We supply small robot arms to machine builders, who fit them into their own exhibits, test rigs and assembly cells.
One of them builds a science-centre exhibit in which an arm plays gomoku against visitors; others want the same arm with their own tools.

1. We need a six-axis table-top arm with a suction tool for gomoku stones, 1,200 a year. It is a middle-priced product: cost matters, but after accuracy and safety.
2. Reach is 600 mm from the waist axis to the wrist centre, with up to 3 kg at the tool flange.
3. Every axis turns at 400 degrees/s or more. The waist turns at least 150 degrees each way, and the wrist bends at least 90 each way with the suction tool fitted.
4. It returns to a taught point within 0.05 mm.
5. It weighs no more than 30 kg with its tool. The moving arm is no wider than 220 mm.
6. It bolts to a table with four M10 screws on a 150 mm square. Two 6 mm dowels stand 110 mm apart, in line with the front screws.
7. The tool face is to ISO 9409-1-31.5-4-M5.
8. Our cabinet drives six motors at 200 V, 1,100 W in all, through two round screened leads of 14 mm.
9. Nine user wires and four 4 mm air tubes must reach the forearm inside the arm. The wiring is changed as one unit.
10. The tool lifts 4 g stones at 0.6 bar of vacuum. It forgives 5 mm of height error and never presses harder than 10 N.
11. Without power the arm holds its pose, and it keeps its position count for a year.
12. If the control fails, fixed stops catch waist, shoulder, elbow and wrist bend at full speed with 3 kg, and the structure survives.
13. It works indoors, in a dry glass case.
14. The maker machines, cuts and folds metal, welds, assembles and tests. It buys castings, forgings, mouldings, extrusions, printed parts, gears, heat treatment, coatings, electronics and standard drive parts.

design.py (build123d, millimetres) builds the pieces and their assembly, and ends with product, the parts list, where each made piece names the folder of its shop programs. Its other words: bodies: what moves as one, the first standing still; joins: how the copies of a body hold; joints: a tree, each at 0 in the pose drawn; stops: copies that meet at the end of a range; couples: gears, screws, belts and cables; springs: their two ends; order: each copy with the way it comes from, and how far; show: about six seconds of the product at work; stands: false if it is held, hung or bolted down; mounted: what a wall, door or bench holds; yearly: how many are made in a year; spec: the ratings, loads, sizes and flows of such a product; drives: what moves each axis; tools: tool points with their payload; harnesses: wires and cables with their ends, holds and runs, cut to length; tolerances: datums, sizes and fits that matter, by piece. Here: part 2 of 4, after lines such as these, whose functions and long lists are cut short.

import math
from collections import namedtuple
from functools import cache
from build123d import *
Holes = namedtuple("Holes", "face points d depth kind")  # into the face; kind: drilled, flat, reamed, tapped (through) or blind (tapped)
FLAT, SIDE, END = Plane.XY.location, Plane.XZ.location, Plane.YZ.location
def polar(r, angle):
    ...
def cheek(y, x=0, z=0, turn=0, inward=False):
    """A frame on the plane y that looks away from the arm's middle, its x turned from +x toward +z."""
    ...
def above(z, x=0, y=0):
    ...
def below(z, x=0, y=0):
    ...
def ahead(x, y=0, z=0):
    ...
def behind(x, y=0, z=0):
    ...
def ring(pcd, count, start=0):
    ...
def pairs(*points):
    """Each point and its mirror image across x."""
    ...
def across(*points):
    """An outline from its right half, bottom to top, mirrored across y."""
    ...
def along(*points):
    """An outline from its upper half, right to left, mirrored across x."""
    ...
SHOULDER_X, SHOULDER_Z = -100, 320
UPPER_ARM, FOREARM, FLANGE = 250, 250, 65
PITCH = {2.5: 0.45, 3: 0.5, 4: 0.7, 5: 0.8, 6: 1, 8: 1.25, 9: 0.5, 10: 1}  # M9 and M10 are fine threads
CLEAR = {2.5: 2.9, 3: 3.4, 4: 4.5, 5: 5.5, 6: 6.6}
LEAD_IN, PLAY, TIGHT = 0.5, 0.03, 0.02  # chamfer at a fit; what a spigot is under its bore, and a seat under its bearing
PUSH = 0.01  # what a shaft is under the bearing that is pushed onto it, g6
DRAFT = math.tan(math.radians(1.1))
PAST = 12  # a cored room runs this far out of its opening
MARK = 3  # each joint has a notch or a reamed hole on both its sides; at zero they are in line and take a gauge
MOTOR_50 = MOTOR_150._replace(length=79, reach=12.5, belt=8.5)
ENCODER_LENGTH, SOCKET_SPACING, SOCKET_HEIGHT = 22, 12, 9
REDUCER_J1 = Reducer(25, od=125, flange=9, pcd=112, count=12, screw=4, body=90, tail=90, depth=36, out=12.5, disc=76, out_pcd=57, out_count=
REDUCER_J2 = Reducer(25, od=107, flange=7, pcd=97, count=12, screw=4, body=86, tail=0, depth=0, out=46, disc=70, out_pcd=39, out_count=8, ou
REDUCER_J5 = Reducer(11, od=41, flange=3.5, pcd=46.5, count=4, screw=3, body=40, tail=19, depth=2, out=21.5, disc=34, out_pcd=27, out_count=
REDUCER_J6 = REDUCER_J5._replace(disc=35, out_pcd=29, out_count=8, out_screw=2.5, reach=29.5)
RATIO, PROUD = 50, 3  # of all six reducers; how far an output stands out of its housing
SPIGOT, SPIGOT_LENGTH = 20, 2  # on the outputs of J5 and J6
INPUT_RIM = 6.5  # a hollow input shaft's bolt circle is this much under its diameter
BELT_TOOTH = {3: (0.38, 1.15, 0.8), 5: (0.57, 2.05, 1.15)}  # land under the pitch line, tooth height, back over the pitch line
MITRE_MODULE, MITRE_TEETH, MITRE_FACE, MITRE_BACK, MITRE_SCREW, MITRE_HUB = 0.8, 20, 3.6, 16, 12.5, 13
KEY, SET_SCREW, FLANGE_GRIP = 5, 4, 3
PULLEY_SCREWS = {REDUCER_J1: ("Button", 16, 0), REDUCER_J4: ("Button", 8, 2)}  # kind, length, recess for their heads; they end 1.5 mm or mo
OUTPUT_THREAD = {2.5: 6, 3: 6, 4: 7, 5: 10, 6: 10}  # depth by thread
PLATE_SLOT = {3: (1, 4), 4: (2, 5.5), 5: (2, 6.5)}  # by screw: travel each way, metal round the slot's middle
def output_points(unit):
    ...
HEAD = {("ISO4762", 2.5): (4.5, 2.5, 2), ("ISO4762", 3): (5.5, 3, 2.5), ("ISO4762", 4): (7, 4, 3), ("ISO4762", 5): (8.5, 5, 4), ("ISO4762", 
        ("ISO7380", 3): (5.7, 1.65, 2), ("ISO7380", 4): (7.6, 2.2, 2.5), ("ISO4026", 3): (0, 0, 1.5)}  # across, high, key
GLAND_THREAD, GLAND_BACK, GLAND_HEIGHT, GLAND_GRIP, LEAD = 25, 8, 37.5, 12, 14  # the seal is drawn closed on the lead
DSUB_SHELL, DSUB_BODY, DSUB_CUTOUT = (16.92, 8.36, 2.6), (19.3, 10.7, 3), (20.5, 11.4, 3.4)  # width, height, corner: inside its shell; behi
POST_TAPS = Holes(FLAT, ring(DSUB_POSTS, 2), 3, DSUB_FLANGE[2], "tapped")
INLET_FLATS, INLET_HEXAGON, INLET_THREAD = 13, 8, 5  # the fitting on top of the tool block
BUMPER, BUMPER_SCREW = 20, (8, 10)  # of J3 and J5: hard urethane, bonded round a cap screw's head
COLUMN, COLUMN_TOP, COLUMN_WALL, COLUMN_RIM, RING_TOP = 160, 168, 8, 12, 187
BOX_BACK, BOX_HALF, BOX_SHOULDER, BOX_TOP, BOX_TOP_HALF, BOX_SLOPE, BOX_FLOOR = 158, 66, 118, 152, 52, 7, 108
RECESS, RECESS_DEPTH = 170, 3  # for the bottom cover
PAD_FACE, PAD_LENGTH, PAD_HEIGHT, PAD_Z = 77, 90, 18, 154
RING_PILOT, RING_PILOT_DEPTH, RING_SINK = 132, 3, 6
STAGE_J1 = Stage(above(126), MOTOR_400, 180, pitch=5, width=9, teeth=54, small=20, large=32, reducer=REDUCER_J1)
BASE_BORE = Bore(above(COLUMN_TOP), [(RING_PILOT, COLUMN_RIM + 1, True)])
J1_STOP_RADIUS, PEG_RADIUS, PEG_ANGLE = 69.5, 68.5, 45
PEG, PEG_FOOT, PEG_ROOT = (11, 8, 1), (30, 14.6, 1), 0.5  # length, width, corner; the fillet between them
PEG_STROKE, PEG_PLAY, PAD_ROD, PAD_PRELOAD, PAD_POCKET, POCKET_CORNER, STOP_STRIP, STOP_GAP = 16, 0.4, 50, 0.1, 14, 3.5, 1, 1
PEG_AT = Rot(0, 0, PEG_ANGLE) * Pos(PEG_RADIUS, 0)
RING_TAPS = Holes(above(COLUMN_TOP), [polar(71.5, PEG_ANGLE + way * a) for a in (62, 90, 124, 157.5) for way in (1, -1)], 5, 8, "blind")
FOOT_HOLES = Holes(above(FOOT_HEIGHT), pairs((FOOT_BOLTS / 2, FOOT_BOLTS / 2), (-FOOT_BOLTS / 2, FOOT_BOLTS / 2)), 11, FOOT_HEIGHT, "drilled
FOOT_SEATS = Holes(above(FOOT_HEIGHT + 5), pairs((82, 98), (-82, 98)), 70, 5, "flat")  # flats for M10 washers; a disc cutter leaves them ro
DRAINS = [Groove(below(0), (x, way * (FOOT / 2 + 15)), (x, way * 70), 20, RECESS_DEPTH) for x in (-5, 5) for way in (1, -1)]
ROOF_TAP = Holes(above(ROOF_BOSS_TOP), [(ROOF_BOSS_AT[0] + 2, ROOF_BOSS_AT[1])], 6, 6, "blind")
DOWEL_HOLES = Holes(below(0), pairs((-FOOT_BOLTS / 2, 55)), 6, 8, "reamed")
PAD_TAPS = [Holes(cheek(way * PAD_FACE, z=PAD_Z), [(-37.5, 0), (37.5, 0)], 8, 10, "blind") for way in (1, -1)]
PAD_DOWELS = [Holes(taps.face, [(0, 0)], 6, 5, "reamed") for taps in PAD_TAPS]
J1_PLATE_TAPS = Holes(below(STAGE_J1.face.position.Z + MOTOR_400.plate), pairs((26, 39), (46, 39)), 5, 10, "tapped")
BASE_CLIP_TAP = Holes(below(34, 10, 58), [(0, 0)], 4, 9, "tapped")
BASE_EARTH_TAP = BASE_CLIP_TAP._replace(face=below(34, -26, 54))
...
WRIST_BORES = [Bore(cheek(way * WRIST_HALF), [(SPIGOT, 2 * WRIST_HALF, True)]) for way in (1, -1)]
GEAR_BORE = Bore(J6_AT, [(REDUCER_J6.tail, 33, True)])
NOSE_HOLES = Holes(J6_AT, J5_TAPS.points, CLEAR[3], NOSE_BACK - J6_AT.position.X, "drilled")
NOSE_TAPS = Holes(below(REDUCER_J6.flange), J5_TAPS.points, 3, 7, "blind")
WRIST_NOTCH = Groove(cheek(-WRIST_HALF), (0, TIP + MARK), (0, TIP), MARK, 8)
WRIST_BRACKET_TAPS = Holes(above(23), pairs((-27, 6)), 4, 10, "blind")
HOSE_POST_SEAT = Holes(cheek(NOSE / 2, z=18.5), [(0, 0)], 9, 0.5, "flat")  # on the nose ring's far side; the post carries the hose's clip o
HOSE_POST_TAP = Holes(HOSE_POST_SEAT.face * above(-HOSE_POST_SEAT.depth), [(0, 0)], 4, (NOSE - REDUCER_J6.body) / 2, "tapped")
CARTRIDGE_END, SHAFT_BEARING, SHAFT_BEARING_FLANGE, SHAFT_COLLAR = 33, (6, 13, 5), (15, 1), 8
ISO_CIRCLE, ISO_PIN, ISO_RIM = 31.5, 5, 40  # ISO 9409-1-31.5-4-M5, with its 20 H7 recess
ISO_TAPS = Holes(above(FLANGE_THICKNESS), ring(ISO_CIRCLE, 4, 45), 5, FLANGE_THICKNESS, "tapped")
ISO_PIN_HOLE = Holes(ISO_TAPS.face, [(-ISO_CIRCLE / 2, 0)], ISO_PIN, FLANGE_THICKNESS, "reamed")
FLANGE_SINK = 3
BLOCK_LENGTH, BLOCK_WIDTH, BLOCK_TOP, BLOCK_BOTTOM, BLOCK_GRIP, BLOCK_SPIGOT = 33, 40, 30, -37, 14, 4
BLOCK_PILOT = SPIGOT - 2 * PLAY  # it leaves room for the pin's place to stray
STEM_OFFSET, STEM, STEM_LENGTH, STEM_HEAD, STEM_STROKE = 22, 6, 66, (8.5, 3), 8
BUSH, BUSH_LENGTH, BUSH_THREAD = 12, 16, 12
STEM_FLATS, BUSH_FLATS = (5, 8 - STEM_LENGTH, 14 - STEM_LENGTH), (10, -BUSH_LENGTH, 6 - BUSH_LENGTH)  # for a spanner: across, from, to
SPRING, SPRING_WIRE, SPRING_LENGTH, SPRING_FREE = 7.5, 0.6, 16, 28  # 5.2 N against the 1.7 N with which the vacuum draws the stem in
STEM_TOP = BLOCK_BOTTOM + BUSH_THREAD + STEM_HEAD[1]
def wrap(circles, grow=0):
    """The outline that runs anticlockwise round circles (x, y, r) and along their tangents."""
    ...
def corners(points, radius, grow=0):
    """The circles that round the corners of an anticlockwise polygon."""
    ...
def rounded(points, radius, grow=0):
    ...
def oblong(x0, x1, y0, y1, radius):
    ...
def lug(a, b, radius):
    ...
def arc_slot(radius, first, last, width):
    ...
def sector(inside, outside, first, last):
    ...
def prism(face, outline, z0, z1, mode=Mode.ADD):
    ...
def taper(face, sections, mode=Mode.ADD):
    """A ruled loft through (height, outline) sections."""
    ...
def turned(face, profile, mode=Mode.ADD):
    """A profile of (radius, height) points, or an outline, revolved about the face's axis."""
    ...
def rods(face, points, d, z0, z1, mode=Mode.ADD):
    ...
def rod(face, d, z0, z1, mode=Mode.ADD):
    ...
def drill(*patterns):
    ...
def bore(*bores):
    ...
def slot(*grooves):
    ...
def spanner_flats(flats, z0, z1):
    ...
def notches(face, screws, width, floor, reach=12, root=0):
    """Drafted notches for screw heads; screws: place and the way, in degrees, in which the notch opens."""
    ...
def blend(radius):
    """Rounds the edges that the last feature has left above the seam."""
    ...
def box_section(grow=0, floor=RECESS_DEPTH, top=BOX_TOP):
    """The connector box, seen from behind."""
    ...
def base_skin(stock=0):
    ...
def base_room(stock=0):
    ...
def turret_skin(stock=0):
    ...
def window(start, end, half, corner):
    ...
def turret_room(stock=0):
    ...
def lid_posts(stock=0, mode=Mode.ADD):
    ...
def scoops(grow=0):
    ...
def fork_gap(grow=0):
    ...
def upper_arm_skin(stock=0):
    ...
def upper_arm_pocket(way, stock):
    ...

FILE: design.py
def upper_arm_room(stock=0):
    middle, width, length = ARM_WINDOW
    inside = TRUNK_HALF - ARM_WALL - 1
    with BuildPart() as room:
        prism(SIDE, wrap(TRUNK, -ARM_WALL), -inside, inside)
        fillet(room.edges().filter_by(Plane.XZ), 3)
        scoops(ARM_WALL)
        fork_gap(ARM_WALL)
        rod(cheek(HUB_WEB - 1.5), 2 * (HUB_ROOM + ARM_WALL), 0, SEAM, Mode.SUBTRACT)
        prism(cheek(HUB_WEB - 1.5), arc_slot(BUFFER_RADII[1], *BLOCK_ANGLES, BUFFER + 2 * ARM_WALL), 0, SEAM, Mode.SUBTRACT)
        rod(cheek(-HUB_WALL), 2 * (HUB_ROOM + ARM_WALL), 0, SEAM, Mode.SUBTRACT)
        for sinks in ARM_SINKS:
            rods(sinks.face, sinks.points, 16, -16, 0, Mode.SUBTRACT)
        prism(SIDE, wrap(across(*[(width / 2 - r, middle + way * (length / 2 - r), r) for way, r in ((-1, 8), (1, 12))])), -ARM_POCKET, ARM_POCKET)
        prism(SIDE, oblong(-SOCKET_SPACING - 1.5, SOCKET_SPACING + 1.5, middle, middle + 28, 3), -ARM_POCKET, ARM_POCKET)
        for way in (1, -1):
            add(upper_arm_pocket(way, stock))
    return room.part


def elbow_section(grow=0, stock=0):
    half, top = ELBOW_HALF + stock, ELBOW_TOP + stock
    return rounded(across((0, ELBOW_CHIN - 0.8), (41, ELBOW_CHIN), (43, -50), (half, -38 + 0.8 * stock), (half, 40 - 0.625 * stock), (26 - 1.6 * stock, top)), 4, grow)


def elbow_skin(stock=0):
    nose = corners([*ELBOW_NOSE, (100, -90), (100, 70)], 4)
    with BuildPart() as skin:
        prism(END, elbow_section(stock=3), ELBOW_FRONT - stock, ELBOW_SEAM + stock)
        prism(FLAT, oblong(-100, 100, -ELBOW_HALF, ELBOW_HALF, 1), -100, ELBOW_TOP + stock, Mode.INTERSECT)
        taper(SIDE, [(y, wrap(nose, 0.5 - abs(y) * DRAFT)) for y in (-70, 0, 70)], Mode.INTERSECT)
        taper(LIMITER_TAP.face, [(h, wrap([(*LIMITER_TAP.points[0], LIMITER_BOSS / 2 - 2 * DRAFT * h)])) for h in (-20, 0)])
        for way in (1, -1):
            taper(cheek(way * ELBOW_HUB_FACE), [(h, wrap([(0, 0, ELBOW_HUB / 2 - DRAFT * h)])) for h in (-24, stock)])
    return skin.part


def elbow_room(stock=0):
    with BuildPart() as room:
        prism(END, elbow_section(-ELBOW_WALL), BULKHEAD, ELBOW_SEAM + PAST)
        prism(SIDE, rounded([*ELBOW_NOSE, (100, -90), (100, 70)], 4, -ELBOW_WALL), -70, 70, Mode.INTERSECT)
        prism(SIDE, wrap([(0, 0, ELBOW_BOSS), (0, ELBOW_TOP, ELBOW_BOSS / 2)]), -ELBOW_HALF, 1.5 - ELBOW_WEB, Mode.SUBTRACT)
        rod(cheek(4 - ARM_BEARING_Y), 2 * ELBOW_BOSS, 0, 20, Mode.SUBTRACT)
        for y, z in J4_PLATE_TAPS.points:
            prism(J4_PLATE_TAPS.face, lug((y, z), (1.6 * y, 1.5 * z), 3), -40, -2, Mode.SUBTRACT)
        rods(J4_PLATE_TAPS.face, J4_PLATE_TAPS.points, 12, -40, stock, Mode.SUBTRACT)
        for y, z in ELBOW_TAPS.points:
            prism(ELBOW_TAPS.face, lug((y, z), (y + math.copysign(8, y), z + math.copysign(8, z)), 5.5), -15, stock, Mode.SUBTRACT)
        for y, z in (SHELF_TAPS.points[0], *ELBOW_EARTH_TAP.points):
            prism(SHELF_TAPS.face, lug((y, z), (y, ELBOW_TOP), 5), -15, stock, Mode.SUBTRACT)
        (x, z), = LIMITER_TAP.points
        prism(LIMITER_TAP.face, lug((x, z), (x, ELBOW_TOP), LIMITER_BOSS / 2), -20, 0, Mode.SUBTRACT)
    return room.part


def forearm_rim(grow=0):
    """The outline of the forearm's side faces and covers."""
    low = FOREARM_HALF - BEVEL
    return wrap(along((FOREARM_BACK - 6.5, low - 6, 6), (BEVEL_FULL + 1, low + 8, -8), (BEVEL_END - 1.5, FOREARM_HALF - 12, 12), *FOREARM_WAIST), grow)


def wrist_scoops(grow=0):
    for way in (1, -1):
        rod(Pos(-FOREARM, 0, 0) * Rot(0, 90 + way * 45, 0) * Rot(0, 0, 90 - 90 * way), 2 * (WRIST_SCOOP + grow), TIP + 10, 150, Mode.SUBTRACT)


def wrist_gap(half, root):
    gap = corners(along((root, half), (-2 * FOREARM, half)), 8)
    taper(FLAT, [(z, wrap(gap, abs(z) * DRAFT)) for z in (-60, 0, 60)], Mode.SUBTRACT)


def forearm_skin(stock=0):
    def bevelled(cut):
        reach = FOREARM_SEAM + FOREARM_HALF - cut
        return Wire.make_polygon([(reach, 0), (0, reach), (-reach, 0), (0, -reach)])

    with BuildPart() as skin:
        prism(SIDE, wrap(along((FOREARM_BACK + 20, FOREARM_HALF - 12, 12), *FOREARM_WAIST)), -FOREARM_SEAM - stock, FOREARM_SEAM + stock)
        run = (FOREARM + 50 + BEVEL_END) / (BEVEL_FULL - BEVEL_END)
        taper(END, [(-FOREARM - 50, bevelled(-BEVEL * run)), (BEVEL_FULL, bevelled(BEVEL)), (FOREARM_BACK + stock, bevelled(BEVEL))], Mode.INTERSECT)
        wrist_gap(WRIST_GAP, WRIST_ROOT)
        wrist_scoops()
        rod(cheek(WRIST_GAP + 2, -FOREARM), 2 * TIP, -2 * (WRIST_GAP + 2), 0)
        wrist_gap(WRIST_BOSS, WRIST_ROOT - 20)
        rod(J5_BUMPER_TAP.face, BUMPER, -10, min(stock, 1.5))
        taper(HOOD_TAPS.face, [(h, rounded(HOOD_LAND, 2, -h / 5)) for h in (-2, min(stock, 1.5))])
    return skin.part


def forearm_room(stock=0):
    back, web, high = FOREARM_BULKHEAD, FOREARM_SEAT - 6, FOREARM_HALF - FOREARM_WALL
    with BuildPart() as room:
        prism(END, oblong(-web, web, -high, high, 3), WRIST_ROOT + FOREARM_WALL + 0.5, back)
        wrist_scoops(FOREARM_WALL)
        prism(SIDE, oblong(FOREARM_WINDOW, back, -high - 5, high + 5, 3), -FOREARM_SEAM, FOREARM_SEAM)
        for way in (1, -1):
            face = cheek(way * FOREARM_POCKET)
            channel = along((back, 60), (-190, 60), (-224, 19), (-FOREARM, 19))
            prism(face, rounded(channel, 3), 0, FOREARM_SEAM + PAST - FOREARM_POCKET)
            for x, y in FOREARM_SCREWS[2:4]:
                prism(face, lug((x, y), (x, 1.2 * y), 4.5), 0, FOREARM_SEAM + PAST, Mode.SUBTRACT)
            x, y = WRIST_PLATE_TAPS[0].points[-1]
            prism(cheek(way * web), lug((x, y), (x, 1.4 * y), 5), 0, FOREARM_SEAT - web - 1, Mode.SUBTRACT)
            rods(cheek(way * FOREARM_SEAT), [(x, y)], 9, -2, stock, Mode.SUBTRACT)
        rod(J4_OUT_HOLES.face, J4_PAD, -5, stock, Mode.SUBTRACT)
        prism(FOREARM_EARTH_TAP.face, lug((0, 0), (0, 15), 5), -FOREARM_EARTH_TAP.depth, -1, Mode.SUBTRACT)
        rod(FOREARM_EARTH_TAP.face, 9, -2, stock, Mode.SUBTRACT)
        rod(CLIP_POST_TAP.face, 9.5, -15, stock, Mode.SUBTRACT)
        with BuildPart(mode=Mode.INTERSECT):
            prism(SIDE, forearm_rim(-FOREARM_WALL), -100, 100)
            prism(END, oblong(-web - 3, web + 3, -high, high, 3), FOREARM_WINDOW, 0)
    return room.part


# ---------------------------------------------------------------- castings

def make_base():
    with BuildPart() as base:
        add(base_skin())
        add(base_room(), mode=Mode.SUBTRACT)
        rod(FLAT, RECESS, 0, RECESS_DEPTH, Mode.SUBTRACT)
        prism(FLAT, oblong(0, 2 * BOX_BACK, -BOX_HALF - 1, BOX_HALF + 1, 5), 0, RECESS_DEPTH, Mode.SUBTRACT)
        for way in (1, -1):  # the pads' flats run out at the top
            with Locations((0, way * (PAD_FACE + 5), PAD_Z - PAD_HEIGHT / 2 - 1)):
                Box(2 * PAD_LENGTH, 10, 40, align=(Align.CENTER, Align.CENTER, Align.MIN), mode=Mode.SUBTRACT)
        bore(BASE_BORE)
        slot(*DRAINS)
        drill(RING_TAPS, FOOT_SEATS, FOOT_HOLES, DOWEL_HOLES, *PAD_TAPS, *PAD_DOWELS, J1_PLATE_TAPS, BASE_CLIP_TAP, BASE_EARTH_TAP, BOTTOM_TAPS, PANEL_TAPS, ROOF_TAP, BOARD_SINKS, BOARD_SCREWS)
    return base.part


def make_turret():
    with BuildPart() as turret:
        add(turret_skin())
        add(turret_room(), mode=Mode.SUBTRACT)
        lid_posts()
        bore(J1_SEAT, J2_BORE, J2_TRUNNION_BORE)
        rod(STOP_RING_AT, STOP_RING_SEAT, -3, 0, Mode.SUBTRACT)
        prism(shoulder(TURRET_ROOM), wrap(window(*MOTOR_WINDOW)), -4, SEAT - TURRET_ROOM, Mode.SUBTRACT)
        slot(TURRET_RECESS, TURRET_MARK)
        drill(J1_PIN_HOLE, J1_OUT_SEATS, J1_OUT_HOLES, J1_STOP_HOLE, *SHOULDER_TAPS, J2_HOLES, J2_PLATE_TAPS, J2_TRUNNION_TAPS, J1_CLIP_TAP)
        drill(TURRET_CLIP_TAP, TURRET_EARTH_TAP, BRACKET_TAPS, *LID_TAPS, SHOULDER_MARK)
    return turret.part


def hub_recess(stock=0):
    """The cored hollow in the upper arm's hub that takes J2's reducer, round the block that carries the buffers."""
    r, face = STOP_RING_SEAT / 2 - 2, cheek(J2_OUT + 3.5)
    with BuildPart() as recess:
        turned(face, [(0, 0), (r - 3, 0), (r, 3), (r, 22 + stock), (0, 22 + stock)])
        prism(face, sector(REDUCER_J2.body / 2, HUB, BLOCK_ANGLES[0] + 4, BLOCK_ANGLES[1] - 4), 0, BUFFER_TOP + 2 - face.position.Y, Mode.SUBTRACT)
    return recess.part


def dog_way(width):
    """The stop ring's dog runs in it, from one buffer to the other."""
    return arc_slot((STOP_RING - BUFFER) / 2, BUFFER_ANGLES[1] + 3, BUFFER_ANGLES[0] - 3, width + 0.8)


def make_upper_arm():
    with BuildPart() as arm:
        add(upper_arm_skin())
        add(upper_arm_room(), mode=Mode.SUBTRACT)
        add(hub_recess(), mode=Mode.SUBTRACT)
        bore(J2_SEAT, J2_BEARING_BORE, J3_BORE, J3_TRUNNION_BORE)
        prism(cheek(DOG_FLOOR), dog_way(BUFFER), 0, TRUNK_HALF - DOG_FLOOR, Mode.SUBTRACT)
        slot(*BUFFER_SOCKETS)
        drill(J2_DATUM, J2_OUT_SEATS, J2_OUT_HOLES, *ARM_SINKS, *ARM_SINK_TAPS, *ARM_TAPS, J3_TAPS, J3_PLATE_TAPS, J3_TRUNNION_TAPS, J3_BUMPER_TAP)
        drill(ARM_CLIP_TAP, ARM_EARTH_TAP, *ARM_BRACKET_TAPS, *ARM_MARKS)
    return arm.part


def make_elbow_housing():
    with BuildPart() as housing:
        add(elbow_skin())
        add(elbow_room(), mode=Mode.SUBTRACT)
        prism(VALVE_TAPS.face, rounded(VALVE_PAD, 5), -VALVE_PAD_HEIGHT, 0)
        bore(J3_SEAT, J3_BEARING_BORE, J4_BORE)
        slot(ELBOW_NOTCH)
        drill(J3_DATUM, J3_OUT_SEATS, J3_OUT_HOLES, J3_STOP_TAPS, LIMITER_TAP, J4_TAPS, J4_PLATE_TAPS, ELBOW_TAPS, SHELF_TAPS, ELBOW_EARTH_TAP, VALVE_TAPS, LAMP_TAP, ELBOW_MARK)
    return housing.part


def plate_pocket(grow=0):
    high = FOREARM_HALF - FOREARM_WALL
    return corners(along((PLATE_POCKET[1], high - 3.5), (BEVEL_END - 2, high - 0.5), (PLATE_POCKET[0], high - 0.5)), 3.5, grow)


def flange_pocket():
    half = REDUCER_J5.od / 2 + 0.7
    return corners(along((half, half), (-half, half)), 5.5)


def make_forearm():
    front, back, half = HOOD_WINDOW
    with BuildPart() as forearm:
        add(forearm_skin())
        add(forearm_room(), mode=Mode.SUBTRACT)
        for taps in WRIST_PLATE_TAPS:
            prism(taps.face, wrap(plate_pocket()), 0, 20, Mode.SUBTRACT)
        prism(J5_BORE.face, wrap(flange_pocket()), 0, 20, Mode.SUBTRACT)
        prism(HOOD_TAPS.face, oblong(front, back, -half, half, 3.5), -FOREARM_WALL - 2, 0, Mode.SUBTRACT)
        bore(J4_SEAT, J5_BORE, J5_BEARING_BORE)
        slot(FOREARM_NOTCH, FORK_NOTCH)
        drill(J4_PIN_HOLE, J4_OUT_HOLES, DRIVER_HOLES, J5_BUMPER_TAP, *FOREARM_TAPS, *WRIST_PLATE_TAPS, J5_TAPS, HOOD_TAPS, FOREARM_EARTH_TAP, *FOREARM_BRACKET_TAPS)
        drill(CLIP_POST_SEAT, CLIP_POST_TAP)
    return forearm.part


# ---------------------------------------------------------------- moulded covers
# Each is its body less the same body one wall smaller; the seam lies on z = 0.

def side_cover_body(circles, screws, wall, root=0):
    height = COVER_FACE - SEAM
    with BuildPart() as body:
        taper(FLAT, [(0, wrap(circles, -wall)), (COVER_LAND, wrap(circles, -wall - 0.05)), (height - wall, wrap(circles, -wall - COVER_TAPER * (1 - wall / height)))])
        fillet(body.edges().group_by(Axis.Z)[-1], 3.5 - wall)
        notches(FLAT, [(p, math.copysign(90, p[1])) for p in screws], 8.5 + 2 * wall, -1 if wall else COVER_SEAT, root=root)
    return body.part

def shoulder_cover_body(wall=0):
    return side_cover_body(TURRET_CHEEK, SHOULDER_SCREWS, wall, root=NOTCH_ROOT if wall else 0)


def arm_cover_body(wall=0):
    start, angle = COVER_BEVEL
    with BuildPart() as body:
        add(side_cover_body([(UPPER_ARM - z, x, r) for x, z, r in ARM_CHEEK], ARM_SCREWS, wall))
        split(bisect_by=Plane(Pos(-start, 0, COVER_FACE - SEAM) * Rot(0, -angle, 0)).offset(-wall), keep=Keep.BOTTOM)
    return body.part


def forearm_cover_body(wall=0):
    low, panel, bulge = FOREARM_HALF - BEVEL, PANEL_FACE - FOREARM_SEAM - wall, BULGE_FACE - FOREARM_SEAM - wall
    foot = along((FOREARM_BACK - 0.5, low), (BEVEL_FULL, low), (BEVEL_END, FOREARM_HALF), (-179, FOREARM_HALF - 0.6))
    with BuildPart() as body:
        taper(FLAT, [(0, forearm_rim(-wall)), (COVER_LAND, forearm_rim(-wall - 0.05)), (panel, forearm_rim(-wall - panel / 5))])
        fillet(body.edges().group_by(Axis.Z)[-1], PANEL_WALL / 2)
        taper(FLAT, [(panel, rounded(foot, 6 - wall / 2, -2.2 - 0.7 * wall)), (bulge, rounded(BULGE_TOP, 3, -0.7 * wall))])
        fillet(body.edges().group_by(Axis.Z)[-1], COVER_ROUND)
        notches(FLAT, zip(FOREARM_SCREWS, (0, 180, 90, -90, 90, -90)), 6.5 + 2 * wall, -1 if wall else PANEL_SEAT)
    return body.part


def elbow_cover_body(wall=0):
    with BuildPart() as body:
        taper(FLAT, [(0, elbow_section(-wall)), (ELBOW_FACET - ELBOW_SEAM - wall / 2, elbow_section(-wall - 0.8)), (ELBOW_BACK - ELBOW_SEAM - wall, elbow_section(-wall / 2 - 12))])
        prism(behind(ELBOW_SEAM).inverse() * SIDE, rounded([(0, -90), *ELBOW_TAIL, (0, 70)], 5, -wall), -70, 70, Mode.INTERSECT)
        fillet(body.edges().filter_by(lambda edge: edge.bounding_box().min.Z > 0.1), COVER_ROUND)
        notches(FLAT, zip(ELBOW_TAPS.points, (-45, 30, 150, -135)), 9 + 2 * wall, -1 if wall else COVER_SEAT)
    return body.part


def lid_body(wall=0):
    plan = along(*TURRET_PLAN[:2], (60.7, LID_HALF), (LID_TOP[-1][0] - 10, LID_HALF))
    (x0, z0), (x1, z1) = LID_TOP[0], LID_TOP[-1]
    with BuildPart() as body:
        taper(FLAT, [(z, rounded(plan, 6 - wall, -wall - (z - 250) * DRAFT)) for z in (240, 310)])
        prism(SIDE, rounded([(x0 + 11, z0 - 10), *LID_TOP[1:-1], (x1 - 22, z1 - 11.5), (0, 150)], 8, -wall), -70, 70, Mode.INTERSECT)
        blend(COVER_ROUND + LID_WALL - wall)
        prism(SIDE, lid_parting(LID_GAP), -70, 70, Mode.SUBTRACT)
        split(bisect_by=Plane.YZ.offset(x1))
        for taps in LID_TAPS:
            notches(taps.face, [(p, math.copysign(90, p[1]) if p[1] else 0) for p in taps.points], 8.5 + 2 * wall, LID_WALL - wall)
    return body.part


def lid_parting(gap, past=40):
    """All that lies under the lid's seam."""
    (x0, z0), (x1, z1) = TURRET_GABLE[0], TURRET_GABLE[-1]
    return Wire.make_polygon([(x0 + past, 140), *[(x, z + gap) for x, z in [(x0 + past, z0), *TURRET_GABLE, (x1 - past, z1)]], (x1 - past, 140)])


def shell(body, wall, screws, thread):
    with BuildPart() as cover:
        add(body())
        add(body(wall), mode=Mode.SUBTRACT)
        rods(FLAT, screws, CLEAR[thread], 0, SHOULDER_Z, Mode.SUBTRACT)
    return cover.part


def make_shoulder_cover():
    return shell(shoulder_cover_body, COVER_WALL, SHOULDER_SCREWS, 4)


def make_arm_cover():
    return shell(arm_cover_body, ARM_COVER_WALL, ARM_SCREWS, 4)


def make_forearm_cover():
    return shell(forearm_cover_body, PANEL_WALL, FOREARM_SCREWS, 3)


def make_elbow_cover():
    return shell(elbow_cover_body, COVER_WALL, ELBOW_TAPS.points, 4)


def make_turret_lid():
    return shell(lid_body, LID_WALL, [p for taps in LID_TAPS for p in taps.points], 4)


# ---------------------------------------------------------------- turned and milled pieces

def stepped(outside, inside=()):
    """A turned profile from (diameter, from, to) steps that rise along z; the ends that stand proud are chamfered."""
    def flank(steps, way):
        points = []
        for k, (d, z0, z1) in enumerate(steps):
            lead = [min(LEAD_IN, way * (d - steps[n][0]) / 4) if 0 <= n < len(steps) else LEAD_IN for n in (k - 1, k + 1)]
            points += [(d / 2 - way * lead[0], z0), (d / 2, z0 + lead[0])] if lead[0] > 0 else [(d / 2, z0)]
            points += [(d / 2, z1 - lead[1]), (d / 2 - way * lead[1], z1)] if lead[1] > 0 else [(d / 2, z1)]
        return points

    return flank(outside, 1), flank(inside, -1) or [(0, outside[0][1]), (0, outside[-1][2])]


def lathed(profile):
    outside, inside = profile
    turned(FLAT, outside + inside[::-1])


def flared(profile, low=0, high=0):
    """The same profile with wide mouths, over which cables bend."""
    outside, ((_, z0), (r, _), _, (_, z1)) = profile
    return outside, [(r + low, z0), (r + low / 4, z0 + low), (r, z0 + 2.5 * low), (r, z1 - 2.5 * high), (r + high / 4, z1 - high), (r + high, z1)]


def liner_profile(sizes):
    flange, outside, inside, length = sizes
    return flared(stepped([(outside, -length, 0), (flange + 0.08, 0, LINER_FLANGE)], [(inside, -length, LINER_FLANGE)]), 0.6, 1.2)


def liner_notch(sizes):
    return Holes(above(LINER_FLANGE), [(sizes[0] / 2, 0)], LINER_PIN[0], LINER_FLANGE, "drilled")


RING_HEIGHT, TRUNNION_REACH = RING_TOP - COLUMN_TOP, SEAT - ARM_BEARING_Y
NOSE_LENGTH = REDUCER_J6.out + FLANGE_THICKNESS - FLANGE_RIM - 0.6
TOP_RING = stepped([(RING_PILOT - 0.12, -RING_HEIGHT - RING_PILOT_DEPTH, -RING_HEIGHT), (COLUMN, -RING_HEIGHT, 0)], [(REDUCER_J1.tail, -RING_HEIGHT - RING_PILOT_DEPTH, 0)])
TRUNNION_PROFILE = flared(stepped([(ARM_BEARING[0] - PUSH, -TRUNNION_REACH, ARM_BEARING[2] + 0.5 - TRUNNION_REACH), (TRUNNION - PLAY, ARM_BEARING[2] + 0.5 - TRUNNION_REACH, 0),
                                   (TRUNNION_FLANGE, 0, TRUNNION_THICKNESS)], [(TRUNNION_BORE, -TRUNNION_REACH, TRUNNION_THICKNESS)]), 2, 4)
CARTRIDGE = stepped([(SPIGOT - PLAY, WRIST_HALF - SPIGOT_LENGTH, WRIST_HALF), (WRIST_BEARING[0] - PUSH, WRIST_HALF, CARTRIDGE_LIP), (WRIST_BEARING[0] + 3, CARTRIDGE_LIP, CARTRIDGE_END)],
                    [(SHAFT_BEARING_FLANGE[0] + 1, WRIST_HALF - SPIGOT_LENGTH, MITRE_BACK + SHAFT_BEARING_FLANGE[1]), (SHAFT_BEARING[1] - TIGHT / 2, MITRE_BACK + SHAFT_BEARING_FLANGE[1], CARTRIDGE_END)])
SHAFT_ENDS, COLLAR_ENDS = (6, FOREARM_SEAT + MOTOR_50.belt + 3.5), (CARTRIDGE_END + SHAFT_BEARING_FLANGE[1], FOREARM_SEAT + MOTOR_50.belt - 3.5)
CROSS_SHAFT = stepped([(SHAFT_BEARING[0] - PUSH, *SHAFT_ENDS)])
SHAFT_FLATS = [(SHAFT_ENDS[0], MITRE_BACK - 1), (COLLAR_ENDS[1] + 1, SHAFT_ENDS[1])]
NOSE_RING = stepped([(NOSE, 0.2, NOSE_LENGTH)], [(NOSE - 4, 0.2, REDUCER_J6.flange), (REDUCER_J6.body, REDUCER_J6.flange, NOSE_LENGTH)])
TOOL_FLANGE = stepped([(FLANGE_HUB, 0, FLANGE_THICKNESS - FLANGE_RIM), (ISO_RIM, FLANGE_THICKNESS - FLANGE_RIM, FLANGE_THICKNESS)], [(SPIGOT, 0, FLANGE_THICKNESS)])
GUIDE_BUSH = stepped([(BUSH, -BUSH_LENGTH, 0), (8.6, 0, 2), (10, 2, BUSH_THREAD)], [(STEM, -BUSH_LENGTH, BUSH_THREAD)])
STEM_PROFILE = stepped([(STEM - 0.05, -STEM_LENGTH, -STEM_HEAD[1]), (STEM_HEAD[0], -STEM_HEAD[1], 0), (STEM, 0, STEM_STROKE)])
STOP_RING_BLANK = stepped([(STOP_RING, DOG_END - STOP_RING_FACES[1], 0)], [(REDUCER_J2.body + 0.1, DOG_END - STOP_RING_FACES[1], 0)])
BUFFER_HEIGHT = BUFFER_TOP - DOG_FLOOR + BUFFER_FOOT
PEG_HEIGHTS = PAD_POCKET - STOP_STRIP - PEG_PLAY / 2, TURRET_FOOT - STOP_GAP - COLUMN_TOP - STOP_STRIP  # of its foot, and in all
PAD_START = PEG_FOOT[0] / 2 - PAD_PRELOAD  # along the peg's circle; the pads press on the peg
PAD_WAY = (2 * (PAD_START + PAD_ROD + 0.8), PEG_FOOT[1] + PEG_PLAY, POCKET_CORNER)  # a pad's far end is wedged between the pocket's round corners
PEG_SLOT = (PEG[0] + 2 * (PEG_STROKE + 2), PEG[1] + 2 * PEG_PLAY, POCKET_CORNER)

RING_HOLES = [Holes(FLAT, RING_TAPS.points, 10, RING_SINK, "flat"), Holes(above(-RING_SINK), RING_TAPS.points, CLEAR[5], RING_HEIGHT - RING_SINK, "drilled"),
              J1_TAPS._replace(face=FLAT)]
TRUNNION_HOLES = Holes(above(TRUNNION_THICKNESS), TRUNNION_SCREWS, CLEAR[4], TRUNNION_THICKNESS, "drilled")
CARTRIDGE_HOLES = Holes(above(CARTRIDGE_END), WRIST_SCREWS, CLEAR[3], CARTRIDGE_END - WRIST_HALF, "drilled")
FLANGE_HOLES = [Holes(ISO_TAPS.face, output_points(REDUCER_J6), 5.3, FLANGE_SINK, "flat"),
                Holes(above(FLANGE_THICKNESS - FLANGE_SINK), output_points(REDUCER_J6), CLEAR[REDUCER_J6.out_screw], FLANGE_THICKNESS - FLANGE_SINK, "drilled")]
NOSE_MARK, FLANGE_MARK = [Holes(behind(d / 2, z=z), [(0, 0)], 2, MARK, "reamed") for d, z in ((NOSE, NOSE_LENGTH - MARK), (ISO_RIM, FLANGE_THICKNESS - FLANGE_RIM / 2))]  # their gauge is stepped
STEM_HOLES = [Holes(below(-STEM_LENGTH), [(0, 0)], 3.3, 33, "drilled"), Holes(below(-STEM_LENGTH), [(0, 0)], 4, 6, "tapped"), Holes(above(STEM_STROKE), [(0, 0)], 4, STEM_LENGTH + STEM_STROKE - 32.5, "drilled")]
HOOD_HOLES = [Holes(above(HOOD_FOOT + HOOD_HEIGHT), HOOD_TAPS.points, 6.5, HOOD_HEIGHT - HOOD_SEAT, "flat"), Holes(above(HOOD_FOOT + HOOD_SEAT), HOOD_TAPS.points, CLEAR[3], HOOD_SEAT, "drilled")]
HOOD_DUCTS = [HOOD_PORTS._replace(d=4.2, depth=PORT_X - HOOD_FRONT + 3, kind="drilled"), HOOD_FEEDS._replace(d=4.2, depth=HOOD_HEIGHT / 2 + 1, kind="drilled")]
HOOD_SIDE = [(HOOD_FRONT, HOOD_FOOT), (HOOD_BACK, HOOD_FOOT), (HOOD_BACK, HOOD_FOOT + 2), (HOOD_KNEE, HOOD_FOOT + HOOD_HEIGHT), (HOOD_FRONT, HOOD_FOOT + HOOD_HEIGHT)]
BLOCK_HOLES = [Holes(ahead(-BLOCK_LENGTH), ISO_TAPS.points, 9.5, BLOCK_LENGTH - BLOCK_GRIP, "flat"), Holes(ahead(-BLOCK_GRIP), ISO_TAPS.points, CLEAR[5], BLOCK_GRIP, "drilled")]
BLOCK_PIN_HOLE = Holes(behind(0), [(0, -ISO_CIRCLE / 2)], ISO_PIN, ISO_PIN + 1, "reamed")
BLOCK_BARREL = Holes(below(BLOCK_BOTTOM, -STEM_OFFSET), [(0, 0)], 9, STEM_TOP + SPRING_LENGTH - BLOCK_BOTTOM, "flat")
BLOCK_DUCT = Holes(above(BLOCK_TOP, -STEM_OFFSET), [(0, 0)], 4.2, BLOCK_TOP - STEM_TOP - SPRING_LENGTH, "drilled")
BLOCK_PORT = BLOCK_DUCT._replace(d=AIR_THREAD - PITCH[AIR_THREAD], depth=10, kind="flat")
BLOCK_TAPS = [BLOCK_BARREL._replace(d=10, depth=BUSH_THREAD + 2, kind="tapped"), BLOCK_PORT._replace(d=AIR_THREAD, depth=INLET_THREAD + 2, kind="tapped")]


def peg_way(length, width, corner, grow=0):
    """An oblong that is bent along the peg's circle, about the place where the peg rests."""
    half, turn = width / 2 - corner, math.degrees((length / 2 - corner) / PEG_RADIUS)
    return Pos(-PEG_RADIUS, 0) * sector(PEG_RADIUS - half, PEG_RADIUS + half, -turn, turn).offset_2d(corner + grow)


def make_top_ring():
    with BuildPart() as plate:
        lathed(TOP_RING)
        prism(PEG_AT, peg_way(*PAD_WAY), -RING_HEIGHT - RING_PILOT_DEPTH, PAD_POCKET - RING_HEIGHT, Mode.SUBTRACT)
        prism(PEG_AT, peg_way(*PEG_SLOT), -RING_HEIGHT, 0, Mode.SUBTRACT)
        slot(RING_MARK)
        drill(*RING_HOLES)
    return plate.part


def make_stop_peg():
    with BuildPart() as peg:
        for sizes, height in zip((PEG_FOOT, PEG), PEG_HEIGHTS):
            prism(FLAT, peg_way(*sizes), 0, height)
        fillet(peg.faces().filter_by(Plane.XY).sort_by(Axis.Z)[1].inner_wires()[0].edges(), PEG_ROOT)
    return peg.part


def make_stop_strip():
    with BuildPart() as strip:
        prism(FLAT, peg_way(*PAD_WAY, -PEG_PLAY / 2), 0, STOP_STRIP)
    return strip.part


def beside_dog():
    """The rest of the stop ring's circle, between the middles of two buffers that touch the dog."""
    return sector(REDUCER_J2.body / 2 - 1, STOP_RING / 2, DOG_ANGLE, 360 - DOG_ANGLE)


def make_stop_ring():
    with BuildPart() as stop:
        lathed(STOP_RING_BLANK)
        prism(above(-STOP_RING_FACES[1]), beside_dog().offset_2d(BUFFER / 2), DOG_END, STOP_RING_FACES[0], Mode.SUBTRACT)
        drill(J2_TAPS._replace(face=FLAT))
    return stop.part


def buffer_outline():
    half, flat = (BUFFER + BUFFER_PRESS) / 2, BUFFER_RADII[0] - BUFFER_RADII[1]
    return along((-BUFFER_PRESS / 2, 0, half), (flat + LEAD_IN, half - LEAD_IN, LEAD_IN))


def make_stop_buffer():
    with BuildPart() as buffer:
        prism(FLAT, wrap(buffer_outline()), 0, BUFFER_HEIGHT)
    return buffer.part


def make_trunnion():
    with BuildPart() as trunnion:
        lathed(TRUNNION_PROFILE)
        drill(TRUNNION_HOLES)
    return trunnion.part


def make_j1_liner():
    with BuildPart() as liner:
        lathed(liner_profile(J1_LINER))
        drill(liner_notch(J1_LINER))
    return liner.part


def make_j4_liner():
    with BuildPart() as liner:
        lathed(liner_profile(J4_LINER))
        drill(liner_notch(J4_LINER))
    return liner.part


def make_cartridge():
    with BuildPart() as cartridge:
        lathed(CARTRIDGE)
        drill(CARTRIDGE_HOLES)
    return cartridge.part


def make_cross_shaft():
    with BuildPart() as shaft:
        lathed(CROSS_SHAFT)
        for ends in SHAFT_FLATS:
            drive_face(FLAT, SHAFT_BEARING[0], *ends)
    return shaft.part


def make_nose_ring():
    with BuildPart() as nose:
        lathed(NOSE_RING)
        drill(NOSE_TAPS, NOSE_MARK, HOSE_POST_SEAT, HOSE_POST_TAP)
    return nose.part


def make_tool_flange():
    with BuildPart() as flange:
        lathed(TOOL_FLANGE)
        drill(*FLANGE_HOLES, ISO_TAPS, ISO_PIN_HOLE, FLANGE_MARK)
    return flange.part


def make_wrist_housing():
    with BuildPart() as wrist:
        prism(SIDE, wrap(along(*NECK, (NOSE_BACK - 5, NOSE, 5))), -WRIST_HALF, WRIST_HALF)
        split(bisect_by=Plane.YZ.offset(NOSE_BACK))
        rod(J6_AT, NOSE, -NOSE_HOLES.depth, 0)
        bore(*WRIST_BORES, GEAR_BORE)
        slot(WRIST_NOTCH)
        drill(WRIST_HOLES, NOSE_HOLES, WRIST_BRACKET_TAPS)
    return wrist.part


def make_port_hood():
    front, back, half = HOOD_POCKET
    with BuildPart() as hood:
        prism(SIDE, Wire.make_polygon(HOOD_SIDE), -HOOD_HALF, HOOD_HALF)
        prism(HOOD_TAPS.face, oblong(front, back, -half, half, 3.5), 0, HOOD_HEIGHT - 1.5, Mode.SUBTRACT)
        drill(HOOD_PORTS, HOOD_FEEDS, *HOOD_DUCTS, HOOD_SOCKET, *HOOD_HOLES)
    return hood.part


def block_outline():
    return corners(across((BLOCK_WIDTH / 2, BLOCK_BOTTOM), (BLOCK_WIDTH / 2, BLOCK_TOP)), 4)


def make_tool_block():
    with BuildPart() as block:
        prism(END, wrap(block_outline()), -BLOCK_LENGTH, 0)
        rod(END, BLOCK_PILOT, 0, BLOCK_SPIGOT)
        chamfer(block.edges().sort_by(Axis.X)[-1], LEAD_IN)
        drill(*BLOCK_HOLES, BLOCK_PIN_HOLE, BLOCK_BARREL, BLOCK_DUCT, BLOCK_PORT, *BLOCK_TAPS)
    return block.part


def make_guide_bush():
    with BuildPart() as bush:
        lathed(GUIDE_BUSH)
        spanner_flats(*BUSH_FLATS)
    return bush.part


def make_stem():
    with BuildPart() as stem:
        lathed(STEM_PROFILE)
        spanner_flats(*STEM_FLATS)
        drill(*STEM_HOLES)
    return stem.part


def make_stem_spring():
    return sleeve(SPRING - 2 * SPRING_WIRE, SPRING, SPRING_LENGTH)


# ---------------------------------------------------------------- sheet pieces and the board

def pitch_radius(stage, teeth):
    return teeth * stage.pitch / math.tau


def centres(stage):
    """The distance between the pulleys at which the belt is taut."""
    large, small, distance = pitch_radius(stage, stage.large), pitch_radius(stage, stage.small), stage.teeth * stage.pitch / 2
    for _ in range(8):
        lean = math.asin((large - small) / distance)
        distance = (stage.teeth * stage.pitch - large * (math.pi + 2 * lean) - small * (math.pi - 2 * lean)) / (2 * math.cos(lean))
    return distance


def motor_at(stage):
    return stage.face * Pos(centres(stage), 0, 0) * Rot(0, 0, stage.turn)


def plate_at(stage):
    return stage.face * Pos(centres(stage), 0, 0) * Rot(0, 0, stage.turn % 90)


def motor_taps(motor):
    return Holes(below(0), ring(motor.pcd, 4, 45), motor.screw, motor.plate, "tapped")


def hull(points):
    chain = []
    for run in (sorted(points), sorted(points, reverse=True)):
        half = []
        for p in run:
            while len(half) > 1 and (Vector(half[-1]) - Vector(half[-2])).cross(Vector(p) - Vector(half[-1])).Z < 1:
                half.pop()
            half.append(p)
        chain += half[:-1]
    return chain


def motor_plate(stage, taps, guard=0):
    """The plate slides on its slots to tighten the belt; a guard runs on over the large pulley, forked round the liner."""
    travel, margin = PLATE_SLOT[taps.d]
    slots = [(round(p.X, 3), round(p.Y, 3)) for p in [(plate_at(stage).inverse() * taps.face * Pos(x, y)).position for x, y in taps.points]]
    screws = [(round(x, 3), round(y, 3)) for x, y in ring(stage.motor.pcd - 2 * (margin - PLATE_SLOT[stage.motor.screw][1]), 4, 45)]
    prongs = pairs((-centres(stage) - guard, guard)) if guard else []
    with BuildPart() as plate:
        with BuildSketch():
            add(Face(rounded(hull(screws + prongs + [(x + way * travel, y) for x, y in slots for way in (1, -1)]), margin, margin)))
            Circle(stage.motor.pilot / 2 + 0.1, mode=Mode.SUBTRACT)
            if guard:
                add(Face(lug((-2 * centres(stage), 0), (travel - centres(stage), 0), GUARD_FORK / 2)), mode=Mode.SUBTRACT)
                fillet(vertices().group_by(Axis.X)[0].filter_by(lambda corner: abs(corner.Y) < guard - 1), 3)
            with Locations(slots):
                SlotCenterToCenter(2 * travel, CLEAR[taps.d], mode=Mode.SUBTRACT)
        extrude(amount=stage.motor.plate)
        drill(motor_taps(stage.motor))
    return plate.part


def make_j1_motor_plate():
    return motor_plate(STAGE_J1, J1_PLATE_TAPS)


def make_j2_motor_plate():
    return motor_plate(STAGE_J2, J2_PLATE_TAPS)


def make_j3_motor_plate():
    return motor_plate(STAGE_J3, J3_PLATE_TAPS)


def make_j4_motor_plate():
    return motor_plate(STAGE_J4, J4_PLATE_TAPS, BELT_GUARD)


def make_wrist_motor_plate():
    return motor_plate(STAGE_J5, WRIST_PLATE_TAPS[0])


HATCH_NUTS = Holes(above(PANEL, *HATCH_AT), ring(HATCH_SCREWS, 2), 4.2, PANEL, "drilled")
GLAND_NUTS = HATCH_NUTS._replace(face=above(PANEL, *GLAND_PLATE_AT), points=GLAND_SCREWS)
EARTH_STUDS = Holes(below(0), [(x, -y) for x, y in STUDS_AT], STUD[0], PANEL, "drilled")
TRAY_TOP, STRAP_AT = 2.5 - HATCH_OPENING[1] / 2, 30
TRAY_BEND = TRAY_TOP + PANEL


def dsub_outline(sizes, grow=0):
    wide, high, r = sizes
    x, y = wide / 2 - r, high / 2 - r
    return wrap(across((x - 2 * y * math.tan(math.radians(10)), -y, r), (x, y, r)), grow)


def make_connector_plate():
    with BuildPart() as plate:
        prism(FLAT, wrap(box_section(-0.5)), 0, PANEL)
        for points, d in (([GLAND_PLATE_AT], GLAND_OPENING), ([EXHAUST_AT], EXHAUST), (AIR_AT, AIR_THREAD + 0.3), (PANEL_TAPS.points, CLEAR[4])):
            rods(FLAT, points, d, 0, PANEL, Mode.SUBTRACT)
        prism(Pos(*USER_AT), dsub_outline(DSUB_CUTOUT), 0, PANEL, Mode.SUBTRACT)
        prism(Pos(*USER_AT), lug(*POST_TAPS.points, 1.6), 0, PANEL, Mode.SUBTRACT)
        with BuildSketch(), Locations(HATCH_AT):
            RectangleRounded(*HATCH_OPENING, 0.5)
        extrude(amount=PANEL, mode=Mode.SUBTRACT)
        drill(HATCH_NUTS, GLAND_NUTS)
    return plate.part


def make_gland_plate():
    with BuildPart() as plate:
        rod(FLAT, GLAND_PLATE, 0, PANEL)
        rods(FLAT, GLANDS_AT, GLAND_THREAD + 0.3, 0, PANEL, Mode.SUBTRACT)
        rods(FLAT, GLAND_SCREWS, CLEAR[3], 0, PANEL, Mode.SUBTRACT)
        drill(EARTH_STUDS)
    return plate.part


def folded(blank, line, width):
    """A blank whose tongue, which lies below y = line and within the width, is bent square toward -z."""
    beyond = Pos(0, line) * Rectangle(width, 200, align=(Align.CENTER, Align.MAX))
    tongue = Pos(0, BEND_LENGTH - line) * (blank & Pos(0, -BEND_LENGTH) * beyond).face()
    with BuildPart() as sheet:
        extrude(blank - beyond, PANEL, dir=(0, 0, 1))
        revolve(sheet.faces().filter_by(Plane.XZ).sort_by_distance((0, line, PANEL / 2))[0], Axis((0, line, -PANEL), (1, 0, 0)), 90)
        extrude(Pos(0, line - PANEL, -PANEL) * Rot(90, 0, 0) * tongue, PANEL, dir=(0, -1, 0))
    return sheet.part


def hatch_blank():
    half, tray = HATCH_OPENING[0] / 2 - 0.5, TRAY_BEND - BEND_LENGTH + PANEL
    with BuildSketch() as blank:
        RectangleRounded(*HATCH, 3)
        add(Face(oblong(-half - PANEL, half + PANEL, -HATCH[1], TRAY_BEND + 1, 0.5)), mode=Mode.SUBTRACT)
        add(Face(oblong(-half, half, tray - CELL_LENGTH, 0, 3)))
        with Locations([(way * (CELL + 2), tray - STRAP_AT) for way in (1, -1)]):
            Rectangle(4, STRAP[0] + 1, mode=Mode.SUBTRACT)
        with Locations(HATCH_NUTS.points):
            Circle(CLEAR[3] / 2, mode=Mode.SUBTRACT)
    return blank.sketch


def make_battery_hatch():
    return folded(hatch_blank(), TRAY_BEND, HATCH_OPENING[0])


def shelf_blank():
    (half, top), (tie_x, _, tie_y), start = SHELF_FOOT, SHELF_TIE, SHELF_BEND - BEND_LENGTH
    outline = [(half, top), (-half, top), (-half, start - SHELF_LENGTH), (SHELF_HALF, start - SHELF_LENGTH), (SHELF_HALF, start - 6), (half, start - 6)]
    with BuildSketch() as blank:
        add(Face(rounded(outline, 3)))
        with Locations((2 * tie_x - SHELF_HALF - 1.5, start - tie_y)):
            SlotOverall(9, 3, rotation=90, mode=Mode.SUBTRACT)
        with Locations(SHELF_TAPS.points):
            Circle(CLEAR[4] / 2, mode=Mode.SUBTRACT)
    return blank.sketch


def make_harness_shelf():
    return folded(shelf_blank(), SHELF_BEND, 3 * SHELF_HALF)


def make_bottom_cover():
    with BuildPart() as cover:
        with BuildSketch():
            Circle(RECESS / 2 - 0.7)
            add(Face(oblong(0, BOX_FLOOR + 17, 1 - BOX_HALF, BOX_HALF - 1, 12)))
        extrude(amount=BOTTOM_SHEET)
        rods(FLAT, BOTTOM_TAPS.points, CLEAR[3], 0, BOTTOM_SHEET, Mode.SUBTRACT)
    return cover.part


def make_encoder_board():
    with BuildPart() as board:
        with BuildSketch():
            Rectangle(*BOARD)
            with Locations(BOARD_HOLES):
                Circle(1.6, mode=Mode.SUBTRACT)
        extrude(amount=BOARD_THICKNESS)
    return board.part


# ---------------------------------------------------------------- bought pieces

def sleeve(inside, outside, length):
    with BuildPart() as part:
        rod(FLAT, outside, 0, length)
        rod(FLAT, inside, 0, length, Mode.SUBTRACT)
    return part.part


def screw_seat(shaft):
    """From a shaft's axis to its key's back (14 mm shafts) or to its flat."""
    return shaft / 2 + 2 if shaft >= 14 else shaft / 2 - 0.5


def drive_face(face, shaft, z0, z1):
    seat = screw_seat(shaft)
    with Locations(face * Pos(seat, 0, (z0 + z1) / 2)):
        if seat > shaft / 2:
            Box(KEY, KEY, abs(z1 - z0), align=(Align.MAX, Align.CENTER, Align.CENTER))
        else:
            Box(shaft, shaft, abs(z1 - z0), align=(Align.MIN, Align.CENTER, Align.CENTER), mode=Mode.SUBTRACT)


def motor_body(motor, z0, z1):
    with Locations((0, 0, (z0 + z1) / 2)):
        Box(motor.size, motor.size, z1 - z0)
    rod(FLAT, 2 * motor.corner, z0, z1, Mode.INTERSECT)
    for x, y in motor_taps(motor).points:  # the screws pass along the corners
        prism(FLAT, lug((x, y), (2 * x, 2 * y), motor.screw + 0.4), z0, min(z1, -motor.flange), Mode.SUBTRACT)


def motor_split(motor):
    """Where the stator housing ends and the brake begins."""
    return ENCODER_LENGTH + motor.brake - motor.length


def motor_stack(motor):
    return motor_split(motor) + 7, -motor.flange - 3


def make_motor_housing(motor):
    with BuildPart() as housing:
        motor_body(motor, motor_split(motor), 0)
        rod(FLAT, motor.pilot, 0, motor.plate - 1)
        rod(FLAT, 0.9 * motor.size, motor_split(motor), -motor.flange, Mode.SUBTRACT)
        rod(FLAT, motor.shaft + 0.1, -motor.flange, motor.plate, Mode.SUBTRACT)
        rods(FLAT, motor_taps(motor).points, CLEAR[motor.screw], -motor.flange, 0, Mode.SUBTRACT)
    return housing.part


def make_motor_stator(motor):
    with BuildPart() as stator:
        rod(FLAT, 0.9 * motor.size, *motor_stack(motor))
        rod(FLAT, motor.rotor + 0.8, *motor_stack(motor), Mode.SUBTRACT)
    return stator.part

def make_motor_rotor(motor):
    with BuildPart() as rotor:
        lathed(stepped([(motor.shaft, 8 - motor.length, motor.reach)]))
        rod(FLAT, motor.rotor, *motor_stack(motor))
        rod(above(motor_split(motor)), 0.75 * motor.size, -5, -2)  # brake disc
        rod(above(-motor.length), motor.cap - 8, 10, 11)  # code disc
        drive_face(FLAT, motor.shaft, 2 * motor.belt - motor.reach, motor.reach)
    return rotor.part


def motor_socket(motor, way):
    """The mouth of the power (1) or encoder (-1) socket, which looks back along the encoder."""
    return motor.cap / 2 + SOCKET_HEIGHT / 2, way * SOCKET_SPACING / 2, ENCODER_LENGTH - motor.length


def make_motor_brake(motor):
    back = ENCODER_LENGTH - motor.length
    with BuildPart() as brake:
        motor_body(motor, back, motor_split(motor))
        prism(FLAT, oblong(motor.cap / 2 - 1, motor.cap / 2 + SOCKET_HEIGHT, -SOCKET_SPACING, SOCKET_SPACING, 1), back, back + 12)
        rod(above(motor_split(motor)), 0.8 * motor.size, -5.3, 0, Mode.SUBTRACT)
        rod(FLAT, motor.shaft + 0.1, back, 0, Mode.SUBTRACT)
        for way, plug in ((1, (7.1, 10.1, 12.4)), (-1, (4.4, 9, 6.4))):
            with Locations(motor_socket(motor, way)):
                Box(*plug, mode=Mode.SUBTRACT)
    return brake.part


def make_motor_encoder(motor):
    with BuildPart() as cap:
        rod(above(-motor.length), motor.cap, 0, ENCODER_LENGTH)
        fillet(cap.edges().sort_by(Axis.Z)[0], 3)
        rod(above(-motor.length), motor.cap - 5, 7, ENCODER_LENGTH, Mode.SUBTRACT)
    return cap.part


def reducer_inside(unit):
    """Radius of the teeth, their two ends, the output's inner face, and the input's diameter inside the unit."""
    start = 3.5 - unit.depth
    return 1.27 * unit.size, start, start + 0.4 * unit.size, unit.out - OUTPUT_THREAD[unit.out_screw] - 1.5, unit.bore + 5 if unit.bore else unit.shaft


def flange_points(unit):
    return J5_TAPS.points if unit.count == 4 else J2_TAPS.points if unit is REDUCER_J2 else ring(unit.pcd, unit.count)


def output_taps(unit):
    return Holes(above(unit.out), output_points(unit), unit.out_screw, OUTPUT_THREAD[unit.out_screw], "tapped")


def input_taps(unit):
    return Holes(below(-unit.reach), ring(unit.shaft - INPUT_RIM, 6), 3, 6.5, "tapped")


COVER_TAPS = Holes(below(DRIVE_FACE - SEAM), SHOULDER_SCREWS[:2], 4, SEAM - SEAT, "tapped")  # J2's flange also carries its cover


def make_reducer_housing(unit):
    teeth, z0, z1, inner, shaft = reducer_inside(unit)
    with BuildPart() as case:
        lathed(stepped([(unit.body - PLAY, -unit.depth if unit.bore else 0, unit.out - PROUD)]))
        if unit.count == 4:
            prism(FLAT, oblong(-unit.od / 2, unit.od / 2, -unit.od / 2, unit.od / 2, 5), 0, unit.flange)
            lathed(stepped([(unit.tail - PLAY, -unit.depth, 1)]))
        else:
            lathed(stepped([(unit.od, 0, unit.flange)]))
            heads = above(unit.flange) if unit.bore else below(0)
            rods(heads, flange_points(unit), HEAD["ISO4762", unit.screw][0] + 0.6, FLANGE_GRIP - unit.flange, 0, Mode.SUBTRACT)
        rods(FLAT, flange_points(unit), CLEAR[unit.screw], 0, unit.flange, Mode.SUBTRACT)
        if unit is REDUCER_J2:
            rods(COVER_TAPS.face, COVER_TAPS.points, 8.5, DRIVE_FACE - SEAM, 0)
            drill(COVER_TAPS)
        if unit is REDUCER_J1:
            slot(FLANGE_NOTCH)
        for d, start in ((shaft + 0.2, -unit.depth), (2 * teeth + 0.4, z0 - 0.5), (2 * teeth + 2.4, z1), (unit.disc + 0.3, inner - 0.3)):
            rod(FLAT, d, start, unit.out, Mode.SUBTRACT)
    return case.part


def make_reducer_output(unit):
    teeth, z0, _, inner, shaft = reducer_inside(unit)
    with BuildPart() as output:
        lathed(stepped([(unit.disc - PLAY, inner, unit.out)]))
        rod(FLAT, 2 * teeth, z0, inner)  # flexspline
        rod(FLAT, 2 * teeth - 1.2, z0, inner, Mode.SUBTRACT)
        if unit.bore:
            rod(FLAT, shaft + 0.2, inner, unit.out - 2, Mode.SUBTRACT)
            rod(FLAT, unit.bore, inner, unit.out, Mode.SUBTRACT)
        if unit.count == 4:
            lathed(stepped([(SPIGOT - PLAY, unit.out - 1, unit.out + SPIGOT_LENGTH)]))
        drill(output_taps(unit))
    return output.part


def make_wave_generator(unit):
    teeth, z0, z1, inner, shaft = reducer_inside(unit)
    with BuildPart() as generator:
        lathed(stepped([(shaft, -unit.reach, unit.out - 2.5 if unit.bore else inner - 0.5)]))
        rod(FLAT, 2 * teeth - 1.6, z0, z1)
        if unit.bore:
            rod(FLAT, unit.shaft - PLAY, -unit.reach, -unit.depth - 0.4)
            rod(FLAT, unit.bore, -unit.reach, unit.out, Mode.SUBTRACT)
            drill(input_taps(unit))
        else:
            drive_face(FLAT, unit.shaft, -unit.reach, min(10 - unit.reach, -unit.depth - 1))
        if unit is REDUCER_J6:  # the mitre gear seats on this shoulder
            rod(FLAT, SHAFT_COLLAR, J6_AT.position.X + MITRE_BACK, -unit.depth - 1)
    return generator.part


def belt_lean(stage):
    return math.asin((pitch_radius(stage, stage.large) - pitch_radius(stage, stage.small)) / centres(stage))


def belt_point(stage, s, out):
    """The point s along the loop, clockwise from where it leaves the large pulley, and so far outside the pitch line."""
    lean, distance = belt_lean(stage), centres(stage)
    pulleys = [(0, pitch_radius(stage, stage.large)), (distance, pitch_radius(stage, stage.small))]
    angle, run = math.pi / 2 - lean, distance * math.cos(lean)
    for (x0, r0), (x1, r1), wrapped in ((*pulleys, math.pi - 2 * lean), (*pulleys[::-1], math.tau)):
        if s <= run:
            return x0 + (r0 + out) * math.cos(angle) + s * math.sin(angle), (r0 + out) * math.sin(angle) - s * math.cos(angle)
        if s <= run + r1 * wrapped:
            return x1 + (r1 + out) * math.cos(angle - (s - run) / r1), (r1 + out) * math.sin(angle - (s - run) / r1)
        s, angle = s - run - r1 * wrapped, angle - wrapped


def pulleys_at(stage):
    """The large and the small pulley, each with a groove on a tooth of the belt."""
    lean, distance, middle = belt_lean(stage), centres(stage), stage.face * Pos(0, 0, stage.motor.belt)
    leaves = 90 - math.degrees(lean)
    return middle * Rot(0, 0, leaves), middle * Pos(distance, 0, 0) * Rot(0, 0, leaves + 360 / stage.small * (distance * math.cos(lean) / stage.pitch % 1))


def make_belt(stage):
    land, tooth, back = BELT_TOOTH[stage.pitch]
    form = [(-0.32, land), (-0.16, land + tooth), (0.16, land + tooth), (0.32, land)]
    inside = [belt_point(stage, (k + u) % stage.teeth * stage.pitch, -depth) for k in range(stage.teeth) for u, depth in form]
    with BuildPart() as belt:
        outside = wrap([(0, 0, pitch_radius(stage, stage.large) + back), (centres(stage), 0, pitch_radius(stage, stage.small) + back)])
        extrude(Pos(0, 0, -stage.width / 2) * Face(outside, [Wire.make_polygon(inside)]), stage.width, dir=(0, 0, 1))
    return belt.part


def pulley_half(stage):
    return stage.motor.reach - stage.motor.belt - 0.5


def set_screw_tap(shaft, outside, z=0):
    return Holes(behind(outside, z=z), [(0, 0)], 3, outside - shaft / 2 + 0.5, "tapped")


def pulley_root(stage, teeth):
    return pitch_radius(stage, teeth) - sum(BELT_TOOTH[stage.pitch][:2]) - 0.15


def make_pulley(stage, driven):
    teeth, shaft = (stage.large, stage.reducer.shaft) if driven else (stage.small, stage.motor.shaft)
    tip, root, half = pitch_radius(stage, teeth) - BELT_TOOTH[stage.pitch][0], pulley_root(stage, teeth), pulley_half(stage)
    form = [(-0.36, tip), (-0.2, root), (0.2, root), (0.36, tip)]
    with BuildPart() as pulley:
        prism(FLAT, Wire.make_polygon([polar(r, 360 * (k + u) / teeth) for k in range(teeth) for u, r in form]), -half, half)
        for way in () if driven else (1, -1):
            rod(FLAT, 2 * tip + stage.pitch + 1, way * (stage.width / 2 + 0.3), way * (half + 0.5))
        if driven and stage.reducer.bore:
            rod(FLAT, shaft + 5, half, half + 1.5)
            rod(FLAT, shaft, half - 0.5, half + 1.5, Mode.SUBTRACT)
            rod(FLAT, stage.reducer.bore, -half, half, Mode.SUBTRACT)
            rod(FLAT, shaft, -half - 1, PULLEY_SCREWS[stage.reducer][2] - half, Mode.SUBTRACT)
            rods(FLAT, input_taps(stage.reducer).points, CLEAR[3], -half, half, Mode.SUBTRACT)
        else:
            rod(FLAT, shaft, -2 * half, 2 * half, Mode.SUBTRACT)
            if screw_seat(shaft) > shaft / 2:
                Box(screw_seat(shaft) + 0.3, KEY, 4 * half, align=(Align.MIN, Align.CENTER, Align.CENTER), mode=Mode.SUBTRACT)
            drill(set_screw_tap(shaft, tip))
    return pulley.part
